We sell floor-care products in mainland Europe and want a robot vacuum cleaner that also mops, with a dock that charges and empties it. Buyers are households who don't want to handle dust every day.

1. The robot finds its way by itself, also in the dark, and doesn't fall down stairs.
2. Its body is at most 390 mm across (soft bristles apart) and passes under furniture with 110 mm of clearance.
3. It crosses door strips 10 mm high.
4. It carries at least 180 ml of dust and 200 ml of water.
5. Carpets with up to 8 mm of pile stay dry without anyone taking the mop off.
6. Suction is at least 3,500 Pa.
7. It runs for 2.5 hours on a charge.
8. The dock empties the robot unaided, holds at least 2 litres of dust, and is itself emptied without raising dust.
9. The dock takes up at most 320 mm of width, 400 mm of depth and 480 mm of height with its lid shut.
10. The robot weighs at most 4 kg and the dock 5 kg.
11. The dock runs on 230 V, draws at most 700 W, fits European two-pin sockets and meets EN 60335.
12. While emptying, it is no louder than an ordinary vacuum cleaner: 80 dB(A) at 1 m.
13. Owners clear the main brush and change the filter and mop cloth without tools. The battery comes out with a screwdriver.
14. We need 60,000 sets a year. It is a middle-priced product, so cost matters, but not above reliability.
15. Our maker is a contract plastics moulder who assembles by hand. He has no two-material presses and no assembly automation.

The designer's answer:

**Where the dust leaves a robot that is also wet**

I start with the emptying, because it fixes both machines. Dust, water and mop sit best in the tail. The nose has to hold the battery, the caster and the sensors, and the wheels and main brush fill the middle. A port in the nose would need a duct from the tail past the brush and battery, so I put the ports in the tail's own face.

That raises the question of charging. If the robot always parked tail first, its contacts would lie under the tail, and from 80 mm behind the axle the underside is wet cloth. So it charges nose first, on two sprung strips in the floor plate, and turns round and backs in to be emptied. The price is about half a metre of free floor behind the parked axle.

The water chamber takes the middle of one pull-out tank, and the dust chamber runs round it as a U. A single port would sweep only one leg, so each leg gets its own, 24 × 20 mm. Outward-opening flaps close the ports: the robot's blower draws them shut and the dock's fan opens them. Air comes in through the dirt inlet. The dust chamber has (145 × 25 + 2 × 30 × 41) × 40 mm, about 243 ml, of which the filter takes some 25. The water chamber has 82 × 84 × 40 mm, about 275 ml, less the grip recess, pump and draft; I count on 240.

**A tower over the nose**

The tower needs 234 mm of depth for fan, bag and ducts. Standing behind the nose, it would make the dock 464 mm deep against the 400 allowed. So it overhangs the robot, and the dock comes to 352 mm deep and 286 wide. The fan sits over the nose and the bag above it, where one lid reaches it. A washable bin would save bags but raise dust at every emptying, so I take a 2.5 litre bag with a collar.

Backed in, the robot has its wheels on the 2.5 mm plate and its caster on the floor. That lifts the tail about 3 mm, and the dock's two rubber mouths sit that much higher. They have 6 mm to spare to the left and right of a port, and 2 mm above and below it. A 32 mm bore riser leads up to the bag.

The fan is a bought 650 W mains unit of 19 kPa in rubber cups. With a blocked bag it presses the lid down with 0.019 N/mm² × 22,800 mm², about 430 N, which goes into the chamber's deck. The bag chamber's 3.2 mm wall, taken as a strip 134 mm high, sees at most 0.75 × 0.019 × (134/3.2)² = 25 MPa, about half of what PC-ABS bears. Tower, plate, chamber, lid, liner and manifold are flame-retardant PC-ABS, the panel round the mouths flame-retardant PC and the fan housing flame-retardant PP, as mains parts lie inside.

**Getting over a 10 mm strip**

The belly is 9 mm up, so the nose must be lifted. Two skids under the bumper begin 4.5 mm off the floor and slope up to 13.8 mm. The brush guard has a 35° ramp of its own.

If the skids ended ahead of the caster, its 20 mm roller would meet a square edge just below its axle and stop there. So they stand 50 mm apart and run back between the caster and the charging strips, just past the roller's axle, with a slope at the rear for backing. The front of each belongs to the bumper's retainer, the rear to the chassis. They lift the roller by about 10 − 4.5 = 5.5 mm, so that it meets the edge only 4.5 mm above its foot. Even with a quarter of the robot's 33 N on the roller, that asks 8.3 N × 8.4/5.5 = 13 N of push, and the motors can give 2 × 0.5 N m / 0.035 m = 29 N.

In the dock the skids pass the contacts' tunnels with 4 mm to spare. If the robot comes in further askew, a skid rides up to 1 mm onto a tunnel before the kerbs straighten it, which is to be tested.

At the wheel, a 10 mm edge has a lever of √(35² − 25²) = 24.5 mm. Even with half the robot's 33 N on one wheel, that asks 0.40 N m. A 370-size motor limited to 0.4 A gives 0.4 × 26 mN m/A × 64 × about 0.75 = 0.5 N m. The 64 comes from three spur stages of 10 to 40 teeth, module 0.8. At the last mesh the tooth force is 0.5 N m / 16 mm = 31 N, or about 25 MPa in teeth 4.5 mm wide, which acetal and nylon stand. The output runs in a 10 × 8 mm sintered bush, at a mean pressure of about 0.2 MPa from the wheel's load. Top speed is 80 rpm, or 0.29 m/s. Rated torque pushes with 4.3 N per wheel, against a mop drag of 2 to 3 N in all.

A wheel on a vertical slide would need guides that hair and grit jam. I make the gear case a swing arm, 60 mm from pivot to axle, with the motor on the pivot so that its leads only twist. The arm drops 25 mm. Its spring pulls with 0.42 N/mm × 21.4 mm = 9 N at 34 mm from the pivot, which is 5 N at the tyre. That is less than the wheel's share of the weight, so the body rests on the arm's stop and keeps its height.

A full tank wants to lift the caster: 0.24 kg at 128 mm behind the axle. A sawn steel bar of 0.19 kg, 135 mm ahead, gives back most of that, and the battery does the rest. It is dead weight, and the price of a tank in the tail.

**Brush, mop and eyes**

The main brush hangs in a deck that rocks about a pivot 62 mm behind it and floats nearly 6 mm. An RS-385 motor drives it through a belt, 12 to 36 teeth, and a gear pair, 10 to 24, at 1,250 rpm. The 0.08 N m I allow is 10.5 W at the brush, but a motor that draws 14 W gives only about 14 × 0.65 × 0.9 = 8 W there; unless tests show less load, it must be one that draws 18 W. The guard snaps off with two finger latches. A bought gearmotor turns the side brush with 0.05 N m, about 0.6 N at the tips.

To keep carpets dry, the mop rises 10 mm. Two 22 mm levers lift its posts against springs that press the cloth down with 4 N. At the top the springs and mop weigh about 8 N, which takes 0.18 N m of the worm gearmotor's rated 0.2; for friction it has a peak of 0.45. The worm holds the mop without current.

A camera would save the turret's 19 mm of height, but it is blind in the dark. With a bought lidar the robot is 97 mm high, which fits. A line laser sees low obstacles, four infrared sensors watch for stairs, and the bumper gives 3 mm to trip two switches. There is no stop button: a key or a dropped wheel cuts the motors.

**What the moulder gets**

At 60,000 sets nearly every shape is injection moulded, mostly in ABS with 2.2 mm walls and 0.6° of draft; the tower has 3.5 mm. Slides form grilles, ports and windows. With no two-material presses, tyres are stretched on, and seals are die-cut or pressed separately. Contacts and the bumper's leaf spring are stamped, the other springs coiled. Screws are mostly two sizes of thread-forming, for hand drivers.

The main board lies under the keys and above the brush, away from the water. Every lead on it has a keyed plug. The brush deck's motor lead has slack for its float, and the wheel leads enter at the arm's pivot. In the dock, one harness with a loop reaches a connector in the chamber's deck.

Arms, brush deck, caster, tank and top are built on the bench. The chassis then takes the arms and brush deck from above, the caster from below and the tank from behind. The top goes on, and battery, mop and side brush follow from below. The dock is built upward from its plate. A clog is cleared by twisting off the elbow under the lid.

**Check against the brief**

- Navigation in the dark and stairs: sensors are fitted; to be tested.
- Size: met, at 353 mm over the bumper strip and 97 mm high.
- Strips of 10 mm: to be tested. With square edges as with bevelled ones the torque suffices, at 13 N of 29 N for the roller and 0.40 of 0.5 N m for a wheel; grip, and the scrape of the 9 mm high belly, are to be tested. A square edge asks the tyres for a grip of 24.5/25, about 1, which smooth rubber lacks; if their lugs slip, deeper ones are needed. The skids may drag on carpet, which is to be tested too. On either strip the roller, 123 mm ahead of the wheels, rises 10 mm, and the cloth's end, 173 mm behind them, dips by 10 × 173/123 = 14 mm. It has only 10 mm when lifted, so it drags and takes load off the wheels; the grip must be tested in that position. To clear the floor, the mop must rise over 4 mm more; its tray has room for 0.3.
- Dust and water: met, at about 215 and 240 ml.
- Dry carpets: the height is met on level pile of 8 mm, with 10 mm under the lifted cloth, but missed where a strip lifts the nose and the cloth dips into the pile; the larger lift must allow for that. Whether a wet cloth drips is to be tested.
- Suction: the blower is rated at 4,000 Pa; at the floor, to be tested.
- Run time: the 75 Wh pack lasts 2.5 hours at 30 W, a reduced setting, to be tested. With every motor at its rating, about 59 W, it lasts only 1¼ hours, so at full suction this is missed. Does the buyer accept 2.5 hours at the reduced setting? Full suction would take 59 W × 2.5 h = 148 Wh, a pack twice as large and some 0.4 kg heavier. Brush, caster and lidar leave its pocket no room to grow, so the robot's front would have to be laid out anew, and at 3.4 + 0.4 = 3.8 kg its mass watched against the 4 allowed.
- Emptying: the chamber leaves the bag (143 × 166 − 47 × 56) × 126 mm less corners and draft, about 2.5 litres. Whether the bag takes 2 litres of dust before the suction fades is to be tested; if not, the chamber must be higher, for which the dock has 50 mm. The collar needs a shutter against dust when the bag is changed. How clean the dust chamber gets is to be tested.
- Dock size: met, at 286 × 352 × 430 mm. Pushed against a wall, its lid opens only a little past upright.
- Mass: met in the budget, at 3.4 and 4.2 kg.
- Power: 650 W for the fan and about 35 W into the 24 V supply make 685 of 700 W, so the fan must be bought with an upper limit of 665 W. The contour plug fits German and French sockets; Swiss and many Italian ones need another cord.
- EN 60335: to be tested. In plain ABS or PC the lid, its liner, the manifold behind the mouths and the panel round them could feed a fire among the mains parts. So all four are moulded in flame-retardant grades, which cost more; whether the panel's passes the beacon's infrared is to be tested. The felt beside the fan, its rubber cups and the foam filter above it are of such grades too.
- Noise: rubber cups and felt are in; to be tested.
- Upkeep: met. Latches free the main brush, the filter lifts out by hand, the cloth peels off, and two screws hold the battery door. The side brush needs a screwdriver, and a worn tyre means taking out the wheel arm.
- Volume and maker: the processes suit both. Cost: not costed. Service life: not worked out. Both must be before release.

**Open points**

The model that follows doesn't have these yet:

- Larger battery, and a robot's front with room for it: they hold up the release only if the buyer wants the full time at full suction.
- Larger mop lift and a shutter in the bag's collar: they hold it up in any case.

design.py (build123d, millimetres) builds the pieces and their assembly, and ends with product, the parts list, where each made piece names the folder of its shop programs. Its other words: bodies: what moves as one, the first standing still; joins: how the copies of a body hold; joints: a tree, each at 0 in the pose drawn; stops: copies that meet at the end of a range; couples: gears, screws, belts and cables; followers: pushed along until they touch; springs: their two ends; cables: drawn only; order: each copy with the way it comes from, and how far; show: about six seconds of the product at work; bends: pressed aside as the other moves; limbs: a latch, tab or flap that bends as part of its piece; yearly: how many are made in a year; spec: the ratings, loads, sizes and flows of such a product; drives: what moves each axis. Part 1 of 4:

FILE: design.py
"""Robot vacuum and mop, 350 mm, standing nose first on its auto-empty dock.

x is the robot's right, y its way forward, z up. The robot's heights count from the underside of its tyres.
It charges nose first, and turns round and backs in to be emptied through the two ports of its tank.
"""
from functools import cache
from math import acos, asin, atan2, cos, degrees, hypot, pi, radians, sin, sqrt, tan

from build123d import *


# ---------------------------------------------------------------- mouldings and fasteners
WALL, DRAFT = 2.2, 0.6
COVE, CASE_COVE, RIB_COVE = WALL / 2, 0.7, 0.5  # inside corners between walls, beside gears, and at the roots of ribs
SHUT_OFF = 3  # lean of a parting where cavity and core pass each other
BOSS, PILOT, CLEAR, SCREW_LENGTH = 6.4, 2.3, 3.2, 9.5  # 2.9 mm thread-forming screws
SMALL_BOSS, SMALL_PILOT, SMALL_CLEAR = 4.4, 1.7, 2.5  # 2.2 mm thread-forming screws
PIN, PIN_TIGHT, PIN_FREE = 2.5, 2.48, 2.7
GEAR_PIN, KNURLED_PIN = 20, 18  # ISO 2338, shut in by blind holes; knurled at one end
STUD, STUD_HEAD = 2.5, (4.8, 1)  # heat-staked
CLUSTER_GATE, PULLEY_GATE, SHELL_GATE, VESTIGE = 4.4, 9.5, (0, -50), 0.5  # the piece that faces a gate is relieved for its stub
FAR = 400  # beyond any piece

# ---------------------------------------------------------------- robot, outside
R, HEIGHT = 175, 97
BELLY, SILL, SHELL_FOOT, ROOF, DECK_TOP, TOP = 9, 15.8, 24, 73.8, 75.8, 78
FLOOR, SILL_TOP = BELLY + WALL, SILL + WALL
PANEL_R, SEAM, BUMPER_TRAVEL = 169, 1.6, 3
SHELL_LEAN, SHELL_ROUND, LEDGE_R = 0.55, 1.6, 168.2
TURRET_Y, TURRET_R, TURRET_HOLE, TURRET_POSTS = 75, 39, 42.5, (30, 150, 270)
INLAY_R, INLAY_END, INLAY = 46, -58, 0.3
PILL, KEY_PITCH, POWER_KEY = (62, 20), 21, 17
GRILLE_Y, GRILLE_PITCH, GRILLE_Z, GRILLE_STEP = (-94, -79, -63.5, -47.5, -31), 1.6, 37.5, 4.5
TANK_FACE, TANK_FACE_TOP, LATCH_HALF, LATCH_FRONT = 118, 63.6, 30, -151
PORT_X, PORT_Z, PORT = 56, 45, (24, 20)
SIDE_WINDOW = (16, 62, 27, 67)  # y and z
FRONT_WINDOW = (-60, 60, 37, 59)  # x and z
SKID_END, BELLY_SIDE, BELLY_R = -77, 157, 160

# ---------------------------------------------------------------- wheel modules
TRACK, WHEEL_R, TYRE_WIDTH, RIM_R, LUGS, TYRE_STRETCH = 230, 35, 18, 30, 24, 0.025
MODULE, PINION, GEAR, SHIFT, FACE = 0.8, 10, 40, 0.4, 4.5
STAGE = MODULE * (PINION + GEAR) / 2
ARM, ARM_DROP, CASE_X, CASE_DEPTH = 3 * STAGE, 24.5, 125.5, 16.7
LEVELS = (2.3, 7.1, 11.9)  # the three gear planes, from the case's inner face
MOTOR_SEAT, PIN_FOOT, SLEEVE_END = 9.3, -1.5, -24.5
RF370 = dict(can=24.4, length=31, collar=6.4, shaft=2, holes=17, thread=3, pitch=0.5)
CASE_SCREWS = [(-10, 16.5), (-10, -16.5), (-50, 16.5), (-50, -16.5)]
HOUSING = (101.3, 149.2, -40, 79)
HOUSING_LOW, HOUSING_HIGH, HOUSING_ARCH = 58, 73.5, 128.2
HOUSING_SCREWS = [(120, -44.5), (153.5, 22), (97, 77)]
SPRING_X, SPRING_Z, SPRING_REAR, SPRING_FRONT = 143.7, 69, -16, 55.4
DROP_SWITCH = (134.3, 38.5)
BUSH, JOURNAL_PLAY, SQUARE, RIM_FLANGE = (10, 13, 8), 0.18, 6.5, 1.5  # the least play leaves nylon room to swell
CASTER_Y, CASTER_TRAIL, CASTER_R, CASTER_TOP = 130, 7, 10, 38

# ---------------------------------------------------------------- brushes
ROLLER_Y, ROLLER_Z, ROLLER_R, ROLLER_ENDS = 24, 19, 18.8, (-67.5, 89.6)
BRISTLE_R, ROLLER_TILT = 19.5, 10  # the bristles reach the floor; the roller is swung down to be changed
ROLLER_GEAR, PULLEYS, BELT_PITCH, IDLER_ANGLE = 24, (12, 36), 2, 127
ROLLER_STAGE = MODULE * (PINION + ROLLER_GEAR) / 2
IDLER = (ROLLER_Y + ROLLER_STAGE * cos(radians(IDLER_ANGLE)), ROLLER_Z + ROLLER_STAGE * sin(radians(IDLER_ANGLE)))
ROLLER_MOTOR = (IDLER[0] - 31, IDLER[1])
RS385 = dict(can=27.7, length=38, collar=10, shaft=2.3, holes=16, thread=2.5, pitch=0.45)
BEARING = (8, 16, 5)  # 688
DECK_PIVOT, DECK_FLOAT, DECK_ENDS, DECK_FOOT = (-38, 32), 5.5, (-75, 93.9), 6
DUCT_HALF, DUCT_Z, DUCT_END, INLET_GASKET = 30, (25, 39), -52.7, 6
CAP_X, CAP_SCREW_Y = 37.5, -46.5
GUARD_FOOT, GUARD_Y, RAMP_FOOT, RAMP = 4, (-12, 53.6), 44.6, 35
HOOKS, HOOK_HALF, HOOK_Y, HOOK_Z, LATCHES, BARB = (-50, 75), 5.5, 48.5, 19, (-33, 70), 0.6
GUARD_PEGS, GUARD_PEG = [(-58, -1.6), (88.5, -1.6)], 2.6
SQUEEGEE, SQUEEGEE_Y = (-64, 85, 0.5, 9, 1), 5.2  # x, z and thickness
DRIVE_SCREWS, DRIVE_COVER_SCREWS = [(49.5, 13), (40, 41), (5, 42.5)], [(-27.8, 30), (47.8, 24), (25, 44.3)]
BRUSH, BRUSH_MOTOR, BRUSH_SCREWS = (118, 94), (92, 100), [(102, 117), (80, 85)]
BRUSH_REACH, BRUSH_ANGLES, HUB_R, TUFT, TUFT_ROOT, TUFT_Z = 86, (-5, 115, 235), 11.5, 2.2, 7, 5.5

# ---------------------------------------------------------------- tank, mop and blower
TANK_HALF, TANK_FRONT, TANK_TOP, TANK_BACK, LID, LID_R = 74.75, -56.5, 58, 3.2, 2, 173.4
WATER_HALF, WATER_FRONT = 41, -86
BAY_TOP, FLAP_Y, FLAP_Z, FLAP_X, FLAP_OPEN = 69.5, -130, 53, 57.85, 59
DIRT_FLAP, DIRT_HINGE, DIRT_OPEN = (31, 24, 46, 0.5), 41, 70  # half width, z and thickness
GRIP_HALF, GRIP_Y, GRIP_Z, RECESS_Y = 26, (-159, -143), (15.8, 21), -157
LATCH_PIVOT, LATCH_PRESS, LATCH_SPRING_Y = (-115, 63.3), 3, -161
BIN_OPENING, FILTER_WAY = (-48, 71.4, -81, -60.2), (50, -122.5)
FILL, PUMP, PUMP_TOP, NOZZLES = (26, -100), (-24, -118), 50, [(-30, -93), (0, -93), (30, -93)]
AIR_WINDOW, CONTACT_X, PUMP_LEAD = (-89.5, -62.5, 22, 37), -62, (-34, -100)
MOP_FRONT, MOP_Z, MOP_UP, MOP_DOWN, CLOTH = -79, 8, 4, 6, 2
LIFT_FREE = 1.5  # the levers sink so much further, and leave the mop to its springs
LIFT_Y, LIFT_Z, LEVER, HEXAGON = -101, 65, 22, 4
POST_X, POST_Y, POST_FOOT, POST_SEAT, POST_KEY, GUIDE_TOP = 88, LIFT_Y - LEVER, 14.5, 36, (5, 0.9), 54
LIFT_SCREWS = [(-106, -102), (-106, -68)]
FAN, FAN_R, HOOD_TOP, HOOD_SCREW, FOAM, HOOD_FACE = (112, -76), 34, 41, (135, -70), 3, 76.45
TANK_RIB, TANK_RIB_PROUD, GASKET_SILL = 3, 0.6, 1.6
VANE, VANE_X, VANE_PITCH, VANE_FOOT = 1.3, (82, 92), 7.8, 23

# ---------------------------------------------------------------- electrics of the robot
BOARD_Z, BOARD_HALF, BOARD_Y, BOARD_NOTCH = 60, 82, (-50, 70), (54, 32)
BOARD_SCREWS = [(-62, -44), (62, -44), (-64, 64), (64, 64)]
RIGHT_PLUGS = {"blower": -40, "side brush": -28, "right wheel": -14, "right drop": 0, "wall": 9, "right cliff": 20, "right bumper": 31, "battery": 48}
LEFT_PLUGS = {"lift": -42, "pump": -32.5, "speaker": -24.5, "roller": -15.5, "left wheel": -1, "left drop": 12.5, "carpet": 21.5, "left cliff": 32, "left bumper": 42.5, "tail eyes": 53.5}
FRONT_PLUGS = {"laser": -44, "lidar": -32, "nose eyes": 31, "pads": 43}
PLUGS = {**{name: (BOARD_HALF, y, 90) for name, y in RIGHT_PLUGS.items()}, **{name: (-BOARD_HALF, y, -90) for name, y in LEFT_PLUGS.items()},
         **{name: (x, BOARD_NOTCH[1], 180) for name, x in FRONT_PLUGS.items()}}
POCKET, POCKET_TOP, DOOR_SCREWS = (-88, 72, 58, 100), 50, [(-83, 79), (67, 79)]
CELLS, BATTERY_HOLE = (-75.5, 59.5, 60, 98), (60.2, 70.2, 84, 98)
LIDAR_Z, LIDAR_SCREWS = 66, [(-46, 64), (46, 64), (-44, 93), (44, 93)]
LASER_Z, LASER_SCREWS = 38, [(-27, 150), (27, 150)]
CLIFF_R, NOSE_ANGLES, FLANK_CLIFF, CARPET, SPEAKER = 151, (73, 107), (155, 36), (-108, 98), (-128, -74)
EYE_ANGLES, NOSE_EYE_Z, TAIL_EYE, TAIL_EYE_Z = (79, 101), 48, (21, -144), 65.5
PAD_X, PAD_SCREW_Y, PAD_WIDTH, PAD_WINDOW, PAD_SWING = 40, 133.5, 16, (110.5, 128.8), 25
LEAF_SCREW, LEAF_Z, LEAF_HALF = (0, 149), 34.7, 61
BUMP_R, BUMP_ANGLE, BUMP_Z, SWITCH_HIGH = 164.3, 57, 24, 5.8
SHELL_SCREWS, TOWER_TOP = [(s * x, y) for x, y in ((63, 116), (164, -14), (104, -119)) for s in (1, -1)], 60
PANEL_SCREWS, PANEL_BOSS = [(s * x, y) for x, y in ((88, 112), (92, -5), (45, -135)) for s in (1, -1)], 68
RETAINER_R, SKID_X, SKID_FOOT, RETAINER_ANGLES = 164.5, 25, 4.5, (6, 48, 85, 95, 132, 174)
BUMPER_PEG, BUMPER_FLOAT, BUMPER_STEP, TONGUE = (164.3, 11), 1.8, 161, (3, 159)
KEY_STUD, KEY_GAP, KEY_PRESS = (31, -30), 0.5, 1.7
WEIGHT = (30, 127, 143, 43, 68)  # half width, y and z of the steel bar that keeps the caster down when the tank is full

# ---------------------------------------------------------------- dock
DOCK_WALL, DOCK_DRAFT, INNER_WALL = 3.5, 0.55, 3.2
PLATE_HALF, PLATE_FRONT, PLATE_FLOOR, PLATE_RIM, PLINTH = 143, -46, 2.5, 9, 26
DISH_BACK, DISH_SLOPE = 179, 20
TOWER_HALF, TOWER_FRONT, TOWER_BACK, TOWER_CORNER, RIM = 83, 72, 306, 50, 410
EAVE, EAVE_KNEE, EAVE_SLOPE, ARCH_Y, ARCH_R, BORDER, GROOVES, GROOVE_PITCH = 153, 88, 0.22, 229, 17, 23, 6, 3.4
VENT_Y, VENT_PITCH, VENT_LENGTH = 126, 11.5, 9
PANEL_FRONT, PANEL_TOP, PANEL_WALL = 184, 132, 2.5
LID_HALF, LID_Y, LID_CORNER, LID_FOOT, LID_LOW, LID_SLOPE = 79, (76, 266), 46, 405, 413.7, 0.085
DISPLAY_Y, DISPLAY, FASCIA = 172, 58, 0.5
LID_GASKET, FELT = 3, 10
HINGE, HINGE_X, KNUCKLE, LID_OPEN = (269.5, 409), 26, 2.6, 125
LID_RIB, LID_RIB_Y, LID_RIB_Z = 1.4, (236, 256), (410.2, 428)
CHAMBER_FLOOR, CHAMBER_DECK, LINER_Z, LINER = 268, 402, 406.5, 3.2
GUSSET, GUSSET_X, GUSSET_Y = 24, (24, 31), (253, 298)
DOCK_FAN_Y, FAN_FLOOR = 154, 164
RISER, INLET_Z, ELBOW, SOCKET, CUFF = (-48, 218), 350, 28, 8, 30
CUFF_END = ELBOW - SOCKET + CUFF
TAIL_RISE = 3  # backed in, the robot has its wheels on the plate and its caster on the floor
MOUTH_X, MOUTH_Z, MOUTH, LIP = 52, PLATE_FLOOR + PORT_Z + TAIL_RISE, (26, 20), (36, 24)
MOUTH_SHOULDER, MOUTH_NECK, MOUTH_BARB, MOUTH_BORE = 1.5, 0.2, 0.8, -1.5  # a side, from the panel's hole
MANIFOLD_HALF, MANIFOLD_HIGH, MANIFOLD_BACK, BEACON_Z = 68.5, 26.4, 205, 72
MOTOR_FILTER, FILTER_RIBS, BAG_SWITCH, COLLAR = (108, 6), 3, (-30, 246), RISER[0] + ELBOW - 5
REED_Y, MAGNET, KERB_PLAY = 79.1, (7, 84), 2
TOWER_SCREWS = [(-69, 251), (69, 251), (-28, 292), (28, 292)]
FAN_SCREWS = [(-42, 174), (42, 174), (-33, 121), (33, 121)]
CHAMBER_SCREWS = [(65 * cos(radians(a)), DOCK_FAN_Y + 65 * sin(radians(a))) for a in (90, 210, 330)]
LINER_SCREWS = [(x, y) for x in (-52, 52) for y in (116, 226)]
BLACK_SCREWS, POWER_SCREWS = [(-14, 193), (58, 193)], [(-19, 257), (55, 257)]
DOCK_BOARD, DOCK_BOARD_SIZE, DOCK_BOARD_HOLES = (22, 223, 33), (84, 34), [(-37, -12), (37, 12)]
DOCK_PLUGS = {"power": (-8, 12), "contacts": (-24, 12), "beacon": (30, -13), "deck": (22, 12)}
CONTACT_SCREW_Y, CONTACT_Z, CORD, FEET = 201, 4.2, (-42, 258), [(-50, 277), (50, 277)]
DECK_LEAD, PLINTH_LEAD, MAINS_PLUG, PLUG_R = (15, 260.3), (-25, 240), (-45, 345), 18.25


# ================================================================ sketches
def poly(*corners):
    """A face through corners (x, y) or (x, y, radius)."""
    points = [Vector(c[0], c[1]) for c in corners]
    runs = []
    for k, c in enumerate(corners):
        p, radius = points[k], c[2] if len(c) > 2 else 0
        if not radius:
            runs.append((p, None, p))
            continue
        a, b = (points[k - 1] - p).normalized(), (points[(k + 1) % len(points)] - p).normalized()
        half = acos(a.dot(b)) / 2
        back = radius / tan(half)
        runs.append((p + a * back, p + (a + b).normalized() * (radius / sin(half) - radius), p + b * back))
    edges = []
    for (start, middle, end), following in zip(runs, runs[1:] + runs[:1]):
        if middle is not None:
            edges.append(Edge.make_three_point_arc(start, middle, end))
        if (following[0] - end).length > 1e-6:
            edges.append(Edge.make_line(end, following[0]))
    face = Face(Wire(edges))
    return face if face.normal_at().Z > 0 else -face


def rect(x0, x1, y0, y1, r=0):
    return poly((x0, y0, r), (x1, y0, r), (x1, y1, r), (x0, y1, r))


def disc(r, x=0, y=0):
    return Face(Wire(Edge.make_circle(r, Plane((x, y, 0)))))


def polar(r, angle, x=0, y=0):
    return x + r * cos(radians(angle)), y + r * sin(radians(angle))


def hull(*circles):
    """The face that a band round the circles (x, y, r) encloses; they run anticlockwise."""
    normals = []
    for (x, y, r), (u, v, s) in zip(circles, circles[1:] + circles[:1]):
        normals.append(degrees(atan2(v - y, u - x) - acos((r - s) / hypot(u - x, v - y))))
    edges = []
    for k, (x, y, r) in enumerate(circles):
        u, v, s = circles[(k + 1) % len(circles)]
        turn = (normals[k] - normals[k - 1]) % 360
        edges.append(Edge.make_three_point_arc(*(polar(r, normals[k - 1] + turn * f, x, y) for f in (0, 0.5, 1))))
        edges.append(Edge.make_line(polar(r, normals[k], x, y), polar(s, normals[k], u, v)))
    return Face(Wire(edges))


def slot(a, b, r):
    return hull((*a, r), (*b, r))


def common(a, b):
    return a.intersect(b).faces()[0]


def less(a, *others):
    return max(a.cut(*others).faces(), key=lambda f: f.area)


def union(a, *others):
    return a.fuse(*others).clean().faces()[0]


def hexagon(flats):
    return poly(*(polar(flats / sqrt(3), 30 + 60 * k) for k in range(6)))


def teeth(count, shift, phase=0):
    """Involute spur teeth, 20 degrees, with 0.16 of backlash in the pair; a tooth points along x at phase 0."""
    pitch, pressure = MODULE * count / 2, radians(20)
    base, tip, root = pitch * cos(pressure), pitch + MODULE * (1 + shift), pitch - MODULE * (1.25 - shift)
    involute = lambda a: tan(a) - a
    thickness = MODULE * (pi / 2 + 2 * shift * tan(pressure)) - 0.08
    half = lambda r: degrees(thickness / (2 * pitch) + involute(pressure) - involute(acos(min(base / r, 1))))
    low = max(base, root)
    radii, step, edges = (low, low + 0.4 * (tip - low), tip), 360 / count, []
    for k in range(count):
        a = (k + phase) * step
        rise, fall = [polar(r, a - half(r)) for r in radii], [polar(r, a + half(r)) for r in radii[::-1]]
        edges += [Edge.make_three_point_arc(*rise), Edge.make_line(rise[-1], fall[0]), Edge.make_three_point_arc(*fall)]
        gap = [polar(root, a + half(low)), polar(root, a + step - half(low))]
        way = [fall[-1], *gap, polar(low, a + step - half(low))] if root < base else gap
        edges += [Edge.make_line(p, q) for p, q in zip(way, way[1:])]
    return Face(Wire(edges))


def bent(straights, angles, thickness, radius):
    """Side view of a bent strip that starts along x with its underside at 0; positive angles fold up."""
    under, over, heading, at = [], [], 0, Vector(0, 0)
    across = lambda h: Vector(*polar(1, h + 90))
    for length, angle in zip(straights, [*angles, 0]):
        end = at + Vector(*polar(length, heading))
        under.append(Edge.make_line(at, end))
        over.append(Edge.make_line(at + across(heading) * thickness, end + across(heading) * thickness))
        at = end
        if angle:
            arm = radius + thickness if angle > 0 else -radius
            centre = at + across(heading) * arm
            for edges, reach in ((under, arm), (over, arm - thickness)):
                edges.append(Edge.make_three_point_arc(*(centre - across(heading + angle * f) * reach for f in (0, 0.5, 1))))
            heading += angle
            at = centre - across(heading) * arm
    ends = [Edge.make_line((0, 0), (0, thickness)), Edge.make_line(at, at + across(heading) * thickness)]
    return Face(Wire(under + over + ends))


# ================================================================ features
def prism(sketch, z0, z1, draft=DRAFT):
    """The sketch at z0, extruded to z1; it narrows that way by the draft."""
    sketch = sketch if sketch.normal_at().Z > 0 else -sketch
    solid = extrude(sketch, amount=abs(z1 - z0), taper=draft, mode=Mode.PRIVATE, clean=False).solids()[0]
    return Pos(0, 0, z0) * (solid if z1 > z0 else solid.mirror(Plane.XY))


def along_x(sketch, x0, x1, draft=0):
    """The same for a sketch in y and z."""
    return Plane.YZ * prism(sketch, x0, x1, draft)


def along_y(sketch, y0, y1, draft=0):
    """The same for a sketch in x and z."""
    return Plane.XZ * prism(sketch, -y0, -y1, draft)


def block(x0, x1, y0, y1, z0, z1):
    return Solid.make_box(x1 - x0, y1 - y0, z1 - z0, Plane((x0, y0, z0)))


def rod(at, d, z0, z1, draft=0):
    """A round boss or hole of diameter d at z0."""
    base, height = Plane((*at, z0), x_dir=(1, 0, 0), z_dir=(0, 0, z1 - z0)), abs(z1 - z0)
    return Solid.make_cone(d / 2, d / 2 - height * tan(radians(draft)), height, base) if draft else Solid.make_cylinder(d / 2, height, base)


def peg(at, d, root, tip):
    """A locating peg with a lead-in."""
    neck = tip + (0.6 if root > tip else -0.6)
    return rod(at, d, root, neck).fuse(rod(at, d, neck, tip, 20))


def stud_holes(at):
    """A round hole at this place, and a slot at its mirror image."""
    (x, y), r = at, STUD / 2 + 0.1
    return [disc(r, x, y), slot((-x - 0.3, y), (-x + 0.3, y), r)]


def studs(at, root, under, staked):
    """A pair of studs that reach down through another piece, with their heads or as moulded."""
    d, height = STUD_HEAD
    end = rod(at, d, under, under - height) if staked else rod(at, STUD, under, under - height * (d / STUD) ** 2)
    return both(rod(at, STUD, root, under), end)


def gate_groove(at, radius, face, way):
    return turned((radius - 1.4, face), (radius + 1.4, face), (radius + 1.3, face + way * VESTIGE), (radius - 1.3, face + way * VESTIGE), at=at)


def knurl(d, z0, z1):
    return prism(poly(*(polar(d / 2 + (0.08 if k % 2 else -0.03), 15 * k) for k in range(24))), z0, z1, 0)


def rod_x(at, d, x0, x1, draft=0):
    return Plane.YZ * rod(at, d, x0, x1, draft)


def rod_y(at, d, y0, y1, draft=0):
    return Plane.XZ * rod(at, d, -y0, -y1, draft)


def turned(*corners, at=(0, 0)):
    """A section (r, z) revolved about an upright axis."""
    return Pos(*at) * Rot(0, 0, -90) * revolve(Plane.XZ * poly(*corners), Axis.Z, mode=Mode.PRIVATE).solids()[0]


def within(solid, other):
    return solid.intersect(other).solids()


def roots(solid, z, way=1):
    """The edges along which walls stand on the level z, or hang from it if way is -1."""
    faces = solid.faces()
    level = [f for f in faces.filter_by(Plane.XY) if abs(f.center().Z - z) < 1e-4 and f.normal_at().Z * way > 0]
    rims = {edge for face in level for edge in face.edges()}
    return ShapeList(edge for face in faces if face not in level for edge in face.edges() if edge in rims and (face.center().Z - z) * way > 0)


def eased(solid, radius, mouth):
    """The solid with its edges rounded, but for those round its mouth, which lies furthest along that axis."""
    rim = solid.faces().sort_by(mouth)[-1].edges()
    return solid.fillet(radius, [edge for edge in solid.edges() if edge not in rim])


def crowned(solid, radius):
    """The solid with the edges of its top rounded."""
    return solid.fillet(radius, solid.faces().sort_by(Axis.Z)[-1].edges())


def flared(x0, x1, y0, y1, top, foot):
    """A block of this plan at its top, whose sides lean as a mould's shut-off must."""
    out = (top - foot) * tan(radians(SHUT_OFF))
    return prism(rect(x0 - out, x1 + out, y0 - out, y1 + out), foot, top, SHUT_OFF)


def both(*shapes):
    """The shapes and their mirror images on the other side."""
    return [s for shape in shapes for s in (shape, shape.mirror(Plane.YZ))]


def mirrored(points):
    return [(s * x, y) for s in (1, -1) for x, y in points]


def grow(*solids):
    add(list(solids))


def cut(*solids):
    add(list(solids), mode=Mode.SUBTRACT)


def rib(x0, x1, thickness, root, tip, cove=RIB_COVE):
    """A rib along x, drafted, with rounded roots."""
    way, half = 1 if tip > root else -1, thickness / 2
    side = [(half + cove + 0.1, root - way), (half + cove + 0.1, root), (half, root, cove), (half - abs(tip - root) * tan(radians(DRAFT)), tip)]
    return along_x(poly(*side, *((-c[0], *c[1:]) for c in side[::-1])), x0, x1)


def cove(at, d, root):
    """The rounded root of a hollow boss that is d across."""
    r = d / 2
    return turned((r - 0.4, root - 0.3), (r + COVE, root - 0.3), (r + COVE, root), (r, root, COVE), (r - 0.4, root + 3), at=at)


def footed(outline, root, tip, draft=DRAFT, radius=COVE):
    """A drafted wall or block with a rounded root, and the margin of floor that this takes."""
    way, margin = 1 if tip > root else -1, offset(outline, radius + 0.2, kind=Kind.INTERSECTION, mode=Mode.PRIVATE).faces()[0]
    solid = prism(outline, root, tip, draft).fuse(prism(margin, root, root - way * 0.5, 0)).solids()[0]
    return solid.fillet(radius, roots(solid, root, way))


def posts(places, root, tip, back):
    """Screw posts from root to tip; a tall one is cored from the back of its wall."""
    way = 1 if tip > root else -1
    grow(*(rod(p, BOSS + 2 * abs(tip - root) * tan(radians(DRAFT)), root, tip, DRAFT) for p in places))
    cut(*(rod(p, PILOT, tip, back) for p in places))
    if abs(tip - back) > 14:
        core = abs(tip - back) - SCREW_LENGTH
        cut(*(rod(p, 3.4 + 2 * core * tan(radians(DRAFT)), back, tip - way * SCREW_LENGTH, DRAFT) for p in places))


# ================================================================ robot: chassis and covers
def belly_outline(inset):
    """Round in front and flat at the sides, with a skid behind each wheel."""
    side, skid, step = BELLY_SIDE - inset, 145 + inset, -60 + inset
    shoulder = sqrt((BELLY_R - inset) ** 2 - side**2)
    way = [(-side, shoulder), (-side, SKID_END + inset), (-skid, SKID_END + inset), (-skid, step), (skid, step), (skid, SKID_END + inset), (side, SKID_END + inset), (side, shoulder)]
    return Face(Wire([*(Edge.make_line(a, b) for a, b in zip(way, way[1:])), Edge.make_three_point_arc(way[-1], (0, BELLY_R - inset), way[0])]))


def housing_outline(inset):
    x0, x1, y0, y1 = HOUSING
    return poly((x0 + inset, y0 + inset, 5 - inset), (x1 - inset, y0 + inset, 5 - inset), (x1 - inset, y1 - inset, 7 - inset), (x0 + inset, y1 - inset, max(3.6 - inset, 2)))


def pocket_outline(inset):
    x0, x1, y0, y1 = POCKET
    return rect(x0 + inset, x1 - inset, y0 + inset, y1 - inset, 3 - inset)


def cliff_places():
    return [Pos(*polar(CLIFF_R, a)) * Rot(0, 0, a - 90) for a in NOSE_ANGLES]


def flank_places():
    """The outer cliff sensors stand on the sill, ahead of the tyres and outside them."""
    return [Pos(s * FLANK_CLIFF[0], FLANK_CLIFF[1], SILL_TOP - FLOOR) * Rot(0, 0, -s * 90) for s in (1, -1)]


def flank_well():
    """The way down from a flank's cliff sensor."""
    x, y = FLANK_CLIFF
    return prism(rect(x - 4.2, x + 4.2, y - 7, y + 7, 1), BELLY - 1, SILL, 1)


def switch_pegs(at):
    return [(at[0] - 3.25, at[1]), (at[0] + 3.25, at[1])]


def bump_pegs():
    """The screw and the peg of the right bumper switch."""
    return [polar(3.25, BUMP_ANGLE + turn, *polar(BUMP_R, BUMP_ANGLE)) for turn in (90, -90)]


@cache
def make_chassis():
    with BuildPart() as chassis:
        # sill, with the belly sunk into it
        flanks = common(disc(R - 1), rect(-FAR, FAR, SKID_END, -SEAM))
        grow(prism(union(common(disc(169), rect(-FAR, FAR, -SEAM, FAR)), flanks, common(disc(168), rect(-FAR, FAR, -FAR, SKID_END))), SILL, SILL_TOP, 0))
        belly = within(footed(belly_outline(0), SILL, BELLY, 10), block(-FAR, FAR, SKID_END, FAR, 0, TOP))[0]
        grow(belly)
        hollow = eased(prism(belly_outline(1.9), SILL_TOP, FLOOR, 10), COVE, Axis.Z)
        cut(*within(hollow, rod((0, 0), 2 * 169.7, SILL_TOP, BELLY, 1)))  # in the skids it ends short of the skirt's root, so that the core draws
        # rims: behind the bumper, under the shell with its locating lip, and round the tail
        toe = lambda r: [(r, SILL_TOP, COVE), (r - COVE - 0.1, SILL_TOP), (r - COVE - 0.1, SILL_TOP - 1), (r, SILL_TOP - 1)]
        grow(*within(turned(*toe(166.8), (169, SILL_TOP), (168.9, 22), (166.9, 22)), prism(rect(-FAR, FAR, 0, FAR), SILL_TOP, 30, 1)))
        skirt = turned(*toe(171), (R - 1, SILL_TOP), (R - 1.1, SHELL_FOOT), (172.4, SHELL_FOOT), (172.3, 27), (171.15, 27))
        grow(*within(skirt, prism(rect(-FAR, FAR, SKID_END, -SEAM - 1), SILL_TOP, 30, 1)))
        tail = turned(*toe(165.8), (168, SILL_TOP), (167.85, 27), (165.95, 27))
        grow(*both(*within(tail, prism(rect(80, FAR, -FAR, SKID_END - 1), SILL_TOP, 30, 1))))
        # tank bay
        inner, outer = TANK_HALF + 0.2, TANK_HALF + 3.3
        bay = poly((-outer, -52.5, 3), (-outer, -147), (-inner, -147), (-inner, -55.6, 1.5), (inner, -55.6, 1.5), (inner, -147), (outer, -147), (outer, -52.5, 3))
        grow(footed(bay, FLOOR, BAY_TOP))
        on_sill = outer - inner - 2 * (SILL_TOP - FLOOR) * tan(radians(DRAFT))
        grow(*both(Pos((inner + outer) / 2, 0) * Rot(0, 0, 90) * rib(-146.5, -58.2, on_sill, SILL_TOP, SILL_TOP + 3, COVE)))
        cut(prism(rect(-38, 38, -57, -51), BAY_TOP + 1, 19, 1), prism(rect(73, 80, -93.8, -58.2), BAY_TOP + 1, SILL_TOP))
        cut(prism(rect(CONTACT_X - 5.1, CONTACT_X + 5.1, -57, -51), BAY_TOP + 1, TANK_TOP + LID))
        cut(along_x(poly((LIFT_Y - 4.8, 72), (LIFT_Y - 4.6, LIFT_Z - 4.65, 4.55), (LIFT_Y + 4.6, LIFT_Z - 4.65, 4.55), (LIFT_Y + 4.8, 72)), -80, 80))
        cut(prism(rect(-68, 68, -FAR, -64, 6), SILL - 1, SILL_TOP, 0))
        # two ribs on the left wall hold the tank against the duct gasket, and a sill backs the gasket's lower bar
        y0, y1, z0, _ = AIR_WINDOW
        grow(*(rod((TANK_RIB_PROUD - inner - TANK_RIB / 2, y), TANK_RIB, FLOOR, HOOD_TOP, DRAFT) for y in (y0, y1)))
        grow(prism(rect(HOOD_FACE, HOOD_FACE + GASKET_SILL, y0 - 0.9, y1 + 0.9), SILL_TOP, z0 - 0.4))
        # curbs and pivot cradles of the wheel modules
        x0, x1 = HOUSING[:2]
        grow(*both(footed(housing_outline(-0.1), FLOOR, SILL_TOP).cut(eased(prism(housing_outline(WALL - 0.1), SILL_TOP, FLOOR), COVE, Axis.Z))))
        for x, half, top, bore in ((x0, 14, 28, 28.7), (x1 - WALL, 6.8, WHEEL_R, 8.3)):
            cheek = within(prism(rect(x, x + WALL, 0, FAR), SILL_TOP, top), flared(0, FAR, ARM - half, ARM + half, top, SILL_TOP))[0]
            grow(*both(cheek.cut(rod_x((ARM, WHEEL_R), bore, x - 1, x + 4))))
        cut(*both(block(x0 + WALL + 0.2, x1 - WALL - 0.2, -33, 56, BELLY - 1, FLOOR + COVE), prism(housing_outline(-0.2), SILL_TOP, SILL_TOP + COVE, 0).cut(block(0, FAR, -FAR, 75, 0, TOP))))
        # battery pocket and caster socket, both open below
        grow(footed(pocket_outline(-WALL), FLOOR, POCKET_TOP + WALL))
        grow(turned((0, FLOOR - 1), (25.4, FLOOR - 1), (25.4, FLOOR), (24.2, FLOOR, COVE), (23.9, 29.2), (5.8, 29.2, COVE), (5.65, CASTER_TOP), (0, CASTER_TOP), at=(0, CASTER_Y)))
        cut(eased(prism(pocket_outline(0), BELLY, POCKET_TOP), COVE, -Axis.Z), eased(rod((0, CASTER_Y), 44, BELLY, 27, 1), COVE, -Axis.Z), rod((0, CASTER_Y), 7.45, 27, CASTER_TOP, DRAFT))
        x0, x1, y0, y1 = POCKET
        ribs = [rect(x - 0.8, x + 0.8, a, b) for x in (-55, -8, 40) for a, b in ((y0 - 1, CELLS[2] - 0.1), (CELLS[3] + 0.1, y1 + 1))]
        ribs += [rect(a, b, DOOR_SCREWS[0][1] - 0.8, DOOR_SCREWS[0][1] + 0.8) for a, b in ((DOOR_SCREWS[0][0] + 2.4, CELLS[0] - 0.1), (CELLS[1] + 0.1, DOOR_SCREWS[1][0] - 2.4))]
        webs = [rect(a, b, DOOR_SCREWS[0][1] - 1.8, DOOR_SCREWS[0][1] + 1.8) for a, b in ((x0 - 1, DOOR_SCREWS[0][0] - 2.4), (DOOR_SCREWS[1][0] + 2.4, x1 + 1))]
        grow(*(prism(plan, POCKET_TOP, 28) for plan in ribs), *(prism(web, POCKET_TOP, 14.2) for web in webs))
        cut(prism(rect(*BATTERY_HOLE, 2), POCKET_TOP, POCKET_TOP + WALL, 0))
        # opening, rest and cradles of the brush deck
        cut(prism(rect(-95, 97, -6, POCKET[2] - WALL - 0.2, 2), BELLY, FLOOR + COVE, 0))
        cut(*(prism(rect(*sorted((x - way * 15, x + way * 8)), -20, 0, 3), BELLY, FLOOR, 0) for x, way in zip(LATCHES, (1, -1))))
        grow(footed(rect(-22, 22, -15, -13), FLOOR, DUCT_Z[0] - 2))
        cradle = prism(rect(CAP_X - 1.4, CAP_X + 1.4, CAP_SCREW_Y + 2.4, DECK_PIVOT[0] + 4.8), FLOOR, DECK_PIVOT[1])
        grow(*both(cradle.cut(rod_x(DECK_PIVOT, 5.25, CAP_X - 3, CAP_X + 3))))
        # guides of the mop posts, and wells for the shell's screws
        guide = turned((0, SILL_TOP - 1), (9.1, SILL_TOP - 1), (9.1, SILL_TOP), (7.9, SILL_TOP, COVE), (7.65, POST_SEAT + WALL), (5.8, POST_SEAT + WALL), (5.6, GUIDE_TOP), (0, GUIDE_TOP), at=(POST_X, POST_Y))
        keyway = lambda g: prism(rect(POST_X - POST_KEY[0] - g, POST_X + POST_KEY[0] + g, POST_Y - POST_KEY[1] - g, POST_Y + POST_KEY[1] + g, g), POST_SEAT, GUIDE_TOP, 0.55)
        grow(*both(guide, keyway(2.1)), *(rod(p, 11.4, FLOOR, TOWER_TOP, DRAFT) for p in SHELL_SCREWS))
        grow(*(cove(p, 11.4, FLOOR if hypot(*p) < 140 else SILL_TOP) for p in SHELL_SCREWS))
        cut(*both(rod((POST_X, POST_Y), 11.6, SILL, POST_SEAT, DRAFT), rod((POST_X, POST_Y), 7.6, POST_SEAT, GUIDE_TOP, 0.55), keyway(0.4)))
        cut(*(s for p in SHELL_SCREWS for s in (rod(p, 7.6, BELLY, TOWER_TOP - WALL, DRAFT), rod(p, CLEAR, TOWER_TOP - WALL, TOWER_TOP))))
        # screw posts
        roof = POCKET_TOP + WALL
        posts([*mirrored(HOUSING_SCREWS), *BRUSH_SCREWS, *mirrored([(PAD_X, PAD_SCREW_Y)])], FLOOR, SILL_TOP, BELLY)
        posts(mirrored([(CAP_X, CAP_SCREW_Y)]), FLOOR, DECK_PIVOT[1], BELLY)
        posts(BOARD_SCREWS[:2], FLOOR, BOARD_Z, BELLY)
        posts(BOARD_SCREWS[2:], roof, BOARD_Z, POCKET_TOP)
        posts(LIDAR_SCREWS, roof, LIDAR_Z, POCKET_TOP)
        posts(LASER_SCREWS, FLOOR, LASER_Z, BELLY)
        posts(LIFT_SCREWS, SILL_TOP, LIFT_Z - 6, SILL)
        posts(DOOR_SCREWS, POCKET_TOP, 14, roof)
        retainer = [polar(RETAINER_R, a) for a in RETAINER_ANGLES]
        grow(rod(LEAF_SCREW, SMALL_BOSS + 0.6, 29.2, LEAF_Z, 1), *(rod(p, 5.4, SILL_TOP, 21.5, 1) for p in retainer))
        cut(rod(LEAF_SCREW, SMALL_PILOT, 26, LEAF_Z), *(rod(p, SMALL_PILOT, SILL, 22) for p in retainer))
        # seats of the sensors, switches and speaker
        grow(*(p * prism(rect(-8.8, 8.8, -5.3, 5.3, 1.6), FLOOR, 19) for p in cliff_places()), rod(CARPET, 19.4, FLOOR, 19, DRAFT), rod(SPEAKER, 31.4, SILL_TOP, 22, DRAFT))
        grow(cove(CARPET, 19.4, FLOOR), cove(SPEAKER, 31.4, SILL_TOP).cut(prism(belly_outline(2), FLOOR, TOP, 0)))
        cut(*(p * prism(rect(-7.25, 7.25, -3.75, 3.75), 19, FLOOR) for p in cliff_places()), rod(CARPET, 16.15, 19, FLOOR, DRAFT), rod(SPEAKER, 28.1, 22, SILL_TOP, DRAFT))
        cut(*(p * block(-5.5, 5.5, -2.3, 2.3, BELLY, FLOOR) for p in cliff_places()), rod(CARPET, 13, BELLY, FLOOR))
        x, y = FLANK_CLIFF
        grow(*both(prism(rect(HOUSING[1] - 1, x + 4, y - 8.8, y + 8.8), FLOOR, SILL_TOP)), *(p * prism(rect(-8.8, 8.8, -5.2, 5.2, 1.6), FLOOR, 16) for p in flank_places()))
        cut(*both(flank_well()), *(p * s for p in flank_places() for s in (prism(rect(-7.25, 7.25, -3.75, 3.75), 16, FLOOR), block(-5.5, 5.5, -2.3, 2.3, BELLY, FLOOR))))
        screwed, pegged = bump_pegs()
        grow(*both(rod(screwed, 5.4, SILL_TOP, BUMP_Z, 1), rod(pegged, 3.2, SILL_TOP, BUMP_Z, 1), peg(pegged, 1.9, BUMP_Z, BUMP_Z + 4)))
        cut(*both(rod(screwed, 1.6, SILL_TOP + 0.6, BUMP_Z)))
        # cheeks that keep the bumper's spring straight, and the counterweight's cradle
        _, y0, y1, z0, _ = WEIGHT
        grow(*both(prism(rect(6.15, 7.9, 145, 152), 29.2, LEAF_Z + 1.5), prism(rect(13, 15.2, y0 - 4, y1 + 2.8), 29.2, z0 + 7).cut(prism(rect(0, 20, y0 - 0.25, y1 + 0.25), z0 + 7, z0))))
        cut(*both(block(PAD_X - 8.3, PAD_X + 8.3, *PAD_WINDOW, BELLY, FLOOR)), rod(BRUSH, 12.6, BELLY, SILL_TOP), rod(HOOD_SCREW, CLEAR, SILL, SILL_TOP))
        cut(block(-200, 200, -200, 200, 0, SILL).cut(belly))
        # the rear of the skids, between the caster and the charging strips; it slopes up behind, for backing over a threshold
        skid = poly((111, BELLY + 0.5), (121, SKID_FOOT), (146, SKID_FOOT), (147, SKID_FOOT + 1), (147, BELLY + 0.5))
        grow(*both(*within(along_x(skid, 0, 40), prism(rect(SKID_X - 1, SKID_X + 1, 0, FAR), BELLY + 0.5, 4))))
    return chassis.part


def grille_slots():
    """Five rows of four slots on the right; the left side is the same."""
    slots = []
    for y0, y1 in zip(GRILLE_Y, GRILLE_Y[1:]):
        for row in range(5):
            z = GRILLE_Z + row * GRILLE_STEP
            slots.append(along_x(rect(y0 + 0.8, y1 - 0.8, z - GRILLE_PITCH / 2, z + GRILLE_PITCH / 2), sqrt(R**2 - y1**2) + 1, sqrt(171.5**2 - y0**2), DRAFT))
    return slots


def shell_openings():
    """What the bumper, the tank and the latch leave free of the upper shell."""
    front = prism(rect(-FAR, FAR, -SEAM - 0.5, FAR), SHELL_FOOT - 1, ROOF - 2.4)
    tank = prism(rect(-TANK_FACE - 0.9, TANK_FACE + 0.9, -FAR, -118), SHELL_FOOT - 1, TANK_FACE_TOP + 0.4)
    latch = prism(rect(-LATCH_HALF - 0.6, LATCH_HALF + 0.6, -FAR, LATCH_FRONT + 0.6, 6), TANK_FACE_TOP, DECK_TOP)
    return [front, tank, latch]


def peg_way(radius):
    """The V in which the bumper's peg lies, at its point."""
    x, y = BUMPER_PEG
    return hull((x, y + 0.15, radius), (x + BUMPER_FLOAT, y + BUMPER_TRAVEL - 0.15, radius), (x - BUMPER_FLOAT, y + BUMPER_TRAVEL - 0.15, radius))


def peg_pocket(grown):
    """The room in which the eye round that V moves."""
    x, y = BUMPER_PEG
    return rect(x - 8 - grown, x + 2, y - 8 - grown, y + 9 + grown, 3 + grown)


def tongue_outline(grown, back=0):
    """The tongue at the bumper's nose, about which its ends swing aside."""
    radius, y = TONGUE
    return slot((0, y - back), (0, PANEL_R - radius), radius + grown)


@cache
def make_upper_shell():
    with BuildPart() as shell:
        grow(turned((0, ROOF), (R - 2.85, ROOF, 0.8), (R - 2.3, SHELL_FOOT), (R, SHELL_FOOT), (R - SHELL_LEAN, DECK_TOP, SHELL_ROUND), (0, DECK_TOP)))
        cut(*shell_openings())
        # in front the deck steps down to a ledge, on which the bumper slides
        ahead = block(-FAR, FAR, -SEAM, FAR, 60, 80)
        step = BUMPER_STEP
        cut(*within(turned((step, 60), (180, 60), (180, 80), (step, 80)), ahead))
        ledge = turned((step - 2.2, ROOF), (step - 2.1, ROOF - 2.4), (LEDGE_R, ROOF - 2.4), (LEDGE_R, ROOF - 0.4), (step, ROOF - 0.4), (step, ROOF))
        guide = lambda grown: tongue_outline(grown + 0.15, BUMPER_TRAVEL + 0.5)
        grow(*within(ledge, ahead), *both(prism(common(peg_pocket(2), disc(step - 0.5)), ROOF, ROOF - 2.4, 0)), prism(common(guide(2), disc(step - 0.5)), ROOF, ROOF - 2.4, 0))
        cut(*both(prism(peg_pocket(0), ROOF - 0.4, DECK_TOP, 0)), prism(guide(0), ROOF - 0.4, DECK_TOP, 0))
        grow(*both(rod(BUMPER_PEG, 4, ROOF - 0.4, DECK_TOP - 0.1)))
        cut(*both(*grille_slots()))
        cut(rod((0, TURRET_Y), 2 * TURRET_HOLE + 1, ROOF, DECK_TOP), prism(rect(-38, 38, -36, 13, 5), ROOF, DECK_TOP, 0))
        # catch of the tank latch, keepers of the lift shaft, seat of the blower
        grow(prism(rect(-14, 14, LATCH_FRONT + 0.7, LATCH_FRONT + 2.5), ROOF, 70.5))
        grow(*both(prism(rect(TANK_HALF + 0.9, TANK_HALF + 2.7, LIFT_Y - 8, LIFT_Y + 8), ROOF, BAY_TOP + 0.2)))
        grow(turned((21.2, ROOF), (21.3, 67), (22.5, 67), (22.6, ROOF), at=FAN))
        # keepers of the lift levers, the drop switches and the counterweight
        (x, y), (half, y0, y1, _, top) = DROP_SWITCH, WEIGHT
        grow(*both(prism(rect(82.1, 83.6, LIFT_Y - 4, LIFT_Y + 4), ROOF, LIFT_Z + 3), prism(rect(x - 0.7, x + 0.7, y - 3, y + 4), ROOF, HOUSING_LOW + 6.1)))
        grow(*both(prism(rect(half + 0.3, half + 1.8, y0, y1), ROOF, top - 4), prism(rect(half - 8, half + 1, (y0 + y1) / 2 - 0.7, (y0 + y1) / 2 + 0.7), ROOF, top + 0.3)))
        posts(SHELL_SCREWS[:2] + SHELL_SCREWS[4:], ROOF, TOWER_TOP, DECK_TOP)
        posts(SHELL_SCREWS[2:4], ROOF, TOWER_TOP, DECK_TOP)
        # cups that take the top panel's bosses
        grow(*(rod(p, 10.4, ROOF, PANEL_BOSS - 2, 1) for p in PANEL_SCREWS))
        cut(*(s for p in PANEL_SCREWS for s in (rod(p, 6.7, DECK_TOP, PANEL_BOSS, 1), rod(p, CLEAR, PANEL_BOSS - 2, PANEL_BOSS))))
    return shell.part


def pill(grown=0):
    reach = (PILL[0] - PILL[1]) / 2
    return slot((-reach, 0), (reach, 0), PILL[1] / 2 + grown)


def top_panel(staked):
    with BuildPart() as panel:
        grow(turned((0, DECK_TOP), (PANEL_R, DECK_TOP), (PANEL_R - 0.1, TOP, 1), (0, TOP)))
        cut(prism(slot((0, INLAY_END), (0, TURRET_Y), INLAY_R + 0.15), TOP - INLAY, TOP, 0))
        cut(rod((0, TURRET_Y), 2 * TURRET_HOLE, DECK_TOP, TOP), prism(pill(0.3), DECK_TOP, TOP, 0))
        cut(prism(rect(-LATCH_HALF - 0.5, LATCH_HALF + 0.5, -FAR, LATCH_FRONT + 0.5, 6), DECK_TOP, TOP, 0))
        # bosses and the studs of the key pad
        grow(*(rod(p, 6, DECK_TOP, PANEL_BOSS, DRAFT) for p in PANEL_SCREWS), *studs(KEY_STUD, DECK_TOP, DECK_TOP - 1.2, staked))
        cut(rod(SHELL_GATE, 8, DECK_TOP, DECK_TOP + VESTIGE, 10), *(rod(p, PILOT, PANEL_BOSS, DECK_TOP + 0.4) for p in PANEL_SCREWS))
    return panel.part


@cache
def make_top_panel():
    return top_panel(staked=True)


def inlay_outline():
    return less(slot((0, INLAY_END), (0, TURRET_Y), INLAY_R), disc(TURRET_HOLE, 0, TURRET_Y), pill(0.3))


@cache
def make_top_inlay():
    with BuildPart() as inlay:
        extrude(inlay_outline(), amount=INLAY, dir=(0, 0, 1))
    return inlay.part


@cache
def make_key_pad():
    """A rocker round the power key. They hang on spring arms from a common bar, and a stem stands over each switch."""
    with BuildPart() as pad:
        under, (x, y) = DECK_TOP - 1.2, KEY_STUD
        grow(prism(pill(), under, TOP + 0.4, 1))
        cut(rod((0, 0), POWER_KEY + 0.9, TOP + 0.4, under, 1), prism(rect(-2, 2, -PILL[1], 0), TOP + 0.4, under, 1))
        cut(*both(prism(less(pill(-1.5), disc(POWER_KEY / 2 + 1.9), rect(-FAR, 0, -FAR, FAR)), under, TOP - 1.4, 1)))
        grow(rod((0, 0), POWER_KEY, under, TOP + 0.8, 1).cut(rod((0, 0), POWER_KEY - 3, under, TOP - 1.4, 1)))
        grow(prism(less(slot((-x - 0.5, y), (x + 0.5, y), 3), *stud_holes(KEY_STUD)), under, DECK_TOP, 0))
        for k, edge in ((-1, PILL[1]), (0, POWER_KEY), (1, PILL[1])):
            grow(block(k * KEY_PITCH - 1.5, k * KEY_PITCH + 1.5, y + 2, 0.8 - edge / 2, under, DECK_TOP), rod((k * KEY_PITCH, 0), 2.6, TOP - 1.4, BOARD_Z + 6.6 + KEY_GAP, DRAFT))
    return pad.part


@cache
def make_turret_guard():
    """A ring on three posts, between which the laser looks out."""
    with BuildPart() as guard:
        foot = LIDAR_Z + 2
        grow(turned((TURRET_R + 0.65, foot), (TURRET_HOLE - 0.2, foot), (TURRET_HOLE - 0.35, 79.3, 1.2), (TURRET_R + 0.5, 79.3)))
        grow(turned((TURRET_R - 2.2, 88), (TURRET_R, 88), (TURRET_R - 0.1, HEIGHT - 2, 0.8), (33, HEIGHT - 2), (33, HEIGHT - 3.6), (TURRET_R - 2.3, HEIGHT - 3.6)))
        post = poly((TURRET_R - 2, 77), (TURRET_R + 1.2, 77), (TURRET_R + 1.1, 79.3), (TURRET_R + 0.5, 80.5), (TURRET_R + 0.06, 88.6), (TURRET_R - 2.1, 88.6))
        grow(*(Rot(0, 0, a) * s for a in TURRET_POSTS for s in within(along_y(post, -3, 3), prism(rect(0, 50, -2.3, 2.3), 90, 77))))
        for x, y in LIDAR_SCREWS:
            ear = (x, y - TURRET_Y)
            grow(prism(less(slot(ear, (0, 0), 4), disc(TURRET_R + 1), disc(CLEAR / 2, *ear)), foot, foot + 1.6, 0))
    return guard.part

@cache
def make_turret_cap():
    with BuildPart() as cap:
        grow(turned((0, HEIGHT - 2), (31.4, HEIGHT - 2), (31.4, HEIGHT - 3.2), (32.8, HEIGHT - 3.2), (32.8, HEIGHT - 2), (37.6, HEIGHT - 2), (37.5, HEIGHT - 0.7), (22, HEIGHT), (21, HEIGHT - 0.2), (0, HEIGHT - 0.2)))
    return cap.part


def side_opening(inset=0):
    y0, y1, z0, z1 = SIDE_WINDOW
    return rect(y0 + inset, y1 - inset, z0 + inset, z1 - inset, 6 - inset)


def front_opening(inset=0):
    x0, x1, z0, z1 = FRONT_WINDOW
    return rect(x0 + inset, x1 - inset, z0 + inset, z1 - inset, 9 - inset)


def bumper_room(inset):
    """All that lies more than inset under the bumper's skin."""
    return turned((0, SILL), (R - inset, SILL), (R - inset - 0.63, DECK_TOP), (0, DECK_TOP))


def bumper_holes():
    return [along_x(side_opening(-0.1), 180, 158, DRAFT), along_y(front_opening(-0.1), 180, 158, DRAFT)]


def end_crease():
    """The line across the right end of the bumper's wall, from the outside of its foot to the inside of its top, along which the mould parts."""
    top = DECK_TOP - 3
    return Vector(R - 0.1, SEAM, SILL), Vector(R - 2.9, SEAM + (top - SILL) * tan(radians(DRAFT)), top)


def end_bevel():
    """Inside that line the wall's end falls back, so that the core can leave it."""
    foot, top = end_crease()
    face = Plane(foot, x_dir=top - foot, z_dir=(top - foot).cross(Vector(-2, 1.1, 0)))
    return block(R - 4, R, 0, 5, SILL - 1, top.Z).split(face, Keep.TOP)


@cache
def make_bumper():
    with BuildPart() as bumper:
        top = DECK_TOP - 0.2
        ring = turned((160, top - 2), (R - 2.9, top - 2, 0.8), (R - 2.3, SILL), (R, SILL), (R - 0.63, top, 1.6), (160, top))
        grow(*within(ring, prism(rect(-FAR, FAR, SEAM, FAR), SILL, TOP)))
        cut(rod((0, 2), 2 * BUMPER_STEP + 4.8, ROOF - 1, TOP))
        # a V round each peg centres and stops it, and turns a knock on the flank into a way back and aside
        grow(*both(prism(peg_way(4), top - 2, top, 0)), prism(tongue_outline(0), top - 2, top, 0))
        cut(*both(prism(peg_way(2.15), ROOF - 1, TOP, 0)))
        cut(*bumper_holes())
        cut(*both(end_bevel()))
    return bumper.part


@cache
def make_side_window():
    """A sunk pane in front of the wall sensor, with a flange behind the bumper."""
    with BuildPart() as window:
        grow(*within(along_x(side_opening(0.1), 150, 180, DRAFT), bumper_room(0.1).cut(bumper_room(6.4))))
        grow(*within(along_x(side_opening(-2.5), 150, 180), bumper_room(WALL + 0.1).cut(bumper_room(3.7))))
        cut(along_x(side_opening(1.9), 180, 150, 1).cut(bumper_room(4.6)))
    return window.part


@cache
def make_front_window():
    with BuildPart() as window:
        grow(*within(along_y(front_opening(0.1), 150, 180, DRAFT), bumper_room(0.1).cut(bumper_room(3.6))))
        grow(*within(along_y(front_opening(-2.5), 150, 180), bumper_room(WALL + 0.1).cut(bumper_room(3.6))))
    return window.part


@cache
def make_bumper_strip():
    with BuildPart() as strip:
        ring = turned((R, SILL), (R + 1.5, SILL, 0.6), (R + 1.4, SILL + 6, 0.6), (R - 0.06, SILL + 6))
        grow(*within(ring, block(-FAR, FAR, 5, FAR, 0, TOP)))
    return strip.part


@cache
def make_bumper_retainer():
    with BuildPart() as retainer:
        ring = turned((BELLY_R + COVE, SILL), (BELLY_R + 0.4, SILL - 0.7), (BELLY_R + 0.4, SILL - 2), (R - 0.6, SILL - 2), (R - 0.6, SILL - 0.3), (169, SILL - 0.3), (169, SILL))
        grow(*within(ring, block(-FAR, FAR, 5, FAR, 0, TOP)))
        # two skids lift the nose onto a threshold of 10 mm, and run on under the chassis; the bumper meets one over 15
        skid = poly((R - 2.8, SILL - 2), (154, SKID_FOOT), (148.5, SKID_FOOT), (147.5, SKID_FOOT + 1), (147.5, BELLY - 0.1), (BELLY_R - 1.5, BELLY - 0.1), (BELLY_R - 1.2, SILL - 2))
        grow(*both(*within(along_x(skid, 0, 40), prism(rect(SKID_X - 1, SKID_X + 1, 0, FAR), SILL - 2, 4))))
        cut(*(rod(polar(RETAINER_R, a), SMALL_CLEAR, SILL - 2, SILL) for a in RETAINER_ANGLES), *both(flank_well()))
    return retainer.part


LEAF = dict(thickness=0.6, radius=3.6, straights=(12.4, 8.1), angles=(-90,), width=12, hole=4, arm=7.4, free=-8)


@cache
def make_bumper_spring():
    """A leaf with a tab for its screw. Its tips press on the bumper, and are free for all of its travel."""
    # its tab is left 8 degrees open, so that fitted it bows 1 mm forward in the middle; drawn straight
    with BuildPart() as leaf:
        t, half = LEAF["thickness"], LEAF["width"] / 2
        face, foot = LEAF["straights"][0] + LEAF["radius"], -LEAF["radius"] - LEAF["straights"][1]
        grow(along_x(bent(LEAF["straights"], LEAF["angles"], t, LEAF["radius"]), -half, half))
        grow(block(-LEAF_HALF, LEAF_HALF, face, face + t, foot, foot + LEAF["arm"]))
        cut(rod((0, LEAF["hole"]), SMALL_CLEAR, 0, t))
    return leaf.part


PAD = dict(thickness=0.6, radius=0.8, straights=(8.3, 7.4, 18.5), angles=(-90, 90), width=PAD_WIDTH, hole=4)  # its tip bears on the belly behind the window
CONTACT = dict(thickness=0.8, radius=2.3, straights=(10, 64, 2.7, 4, 12), angles=(1.5, 58.5, -60, -35), width=13, hole=5, free=1.2)  # free, it stays under the lifted mop


def contact_strip(sizes):
    with BuildPart() as strip:
        half = sizes["width"] / 2
        grow(along_x(bent(sizes["straights"], sizes["angles"], sizes["thickness"], sizes["radius"]), -half, half))
        cut(rod((0, sizes["hole"]), CLEAR, 0, sizes["thickness"]))
    return strip.part


@cache
def make_charging_pad():
    return contact_strip(PAD)


@cache
def make_battery_door():
    with BuildPart() as door:
        grow(prism(pocket_outline(0.3), BELLY, FLOOR, 0), *(rod(p, 9, FLOOR, 14, 1) for p in DOOR_SCREWS))
        cut(*(s for p in DOOR_SCREWS for s in (rod(p, 6, BELLY, 12, 1), rod(p, CLEAR, 12, 14))))
    return door.part


@cache
def make_counterweight():
    half, y0, y1, z0, z1 = WEIGHT
    with BuildPart() as weight:
        grow(prism(rect((y0 - y1) / 2, (y1 - y0) / 2, (z0 - z1) / 2, (z1 - z0) / 2), -half, half, 0))
    return weight.part


def board_outline():
    (y0, y1), (notch, front), half = BOARD_Y, BOARD_NOTCH, BOARD_HALF
    return poly((-half, y0, 3), (half, y0, 3), (half, y1, 3), (notch, y1, 3), (notch, front, 3), (-notch, front, 3), (-notch, y1, 3), (-half, y1, 3))


@cache
def make_main_board():
    with BuildPart() as board:
        extrude(board_outline(), amount=1.6, dir=(0, 0, 1))
        cut(*(rod(p, CLEAR, 0, 1.6) for p in BOARD_SCREWS))
    return board.part


# ================================================================ wheel modules
# Arm, gears and wheel lie in the arm's frame: its origin on the pivot, x forward, y up, z outward.
def arm_outline(inset):
    return hull((0, 0, 15.4 - inset), (-10, 0, 19 - inset), (-ARM, 0, 19 - inset), (-10, 0, 19 - inset))


def bush_seat(at, z):
    """A press seat for a sintered bush that starts at z, with a lead-in at each end."""
    r, end = BUSH[1] / 2 - 0.04, z + BUSH[2]
    return turned((0, z), (r + 0.3, z), (r + 0.028, z + 1), (r, z + BUSH[2] / 2), (r + 0.028, end - 1), (r + 0.3, end), (0, end), at=at)


def motor_holes(motor, x=0, y=0):
    return [(x, y + s * motor["holes"] / 2) for s in (1, -1)]


def gear_pins():
    return [(-k * STAGE, 0) for k in (1, 2, 3)]
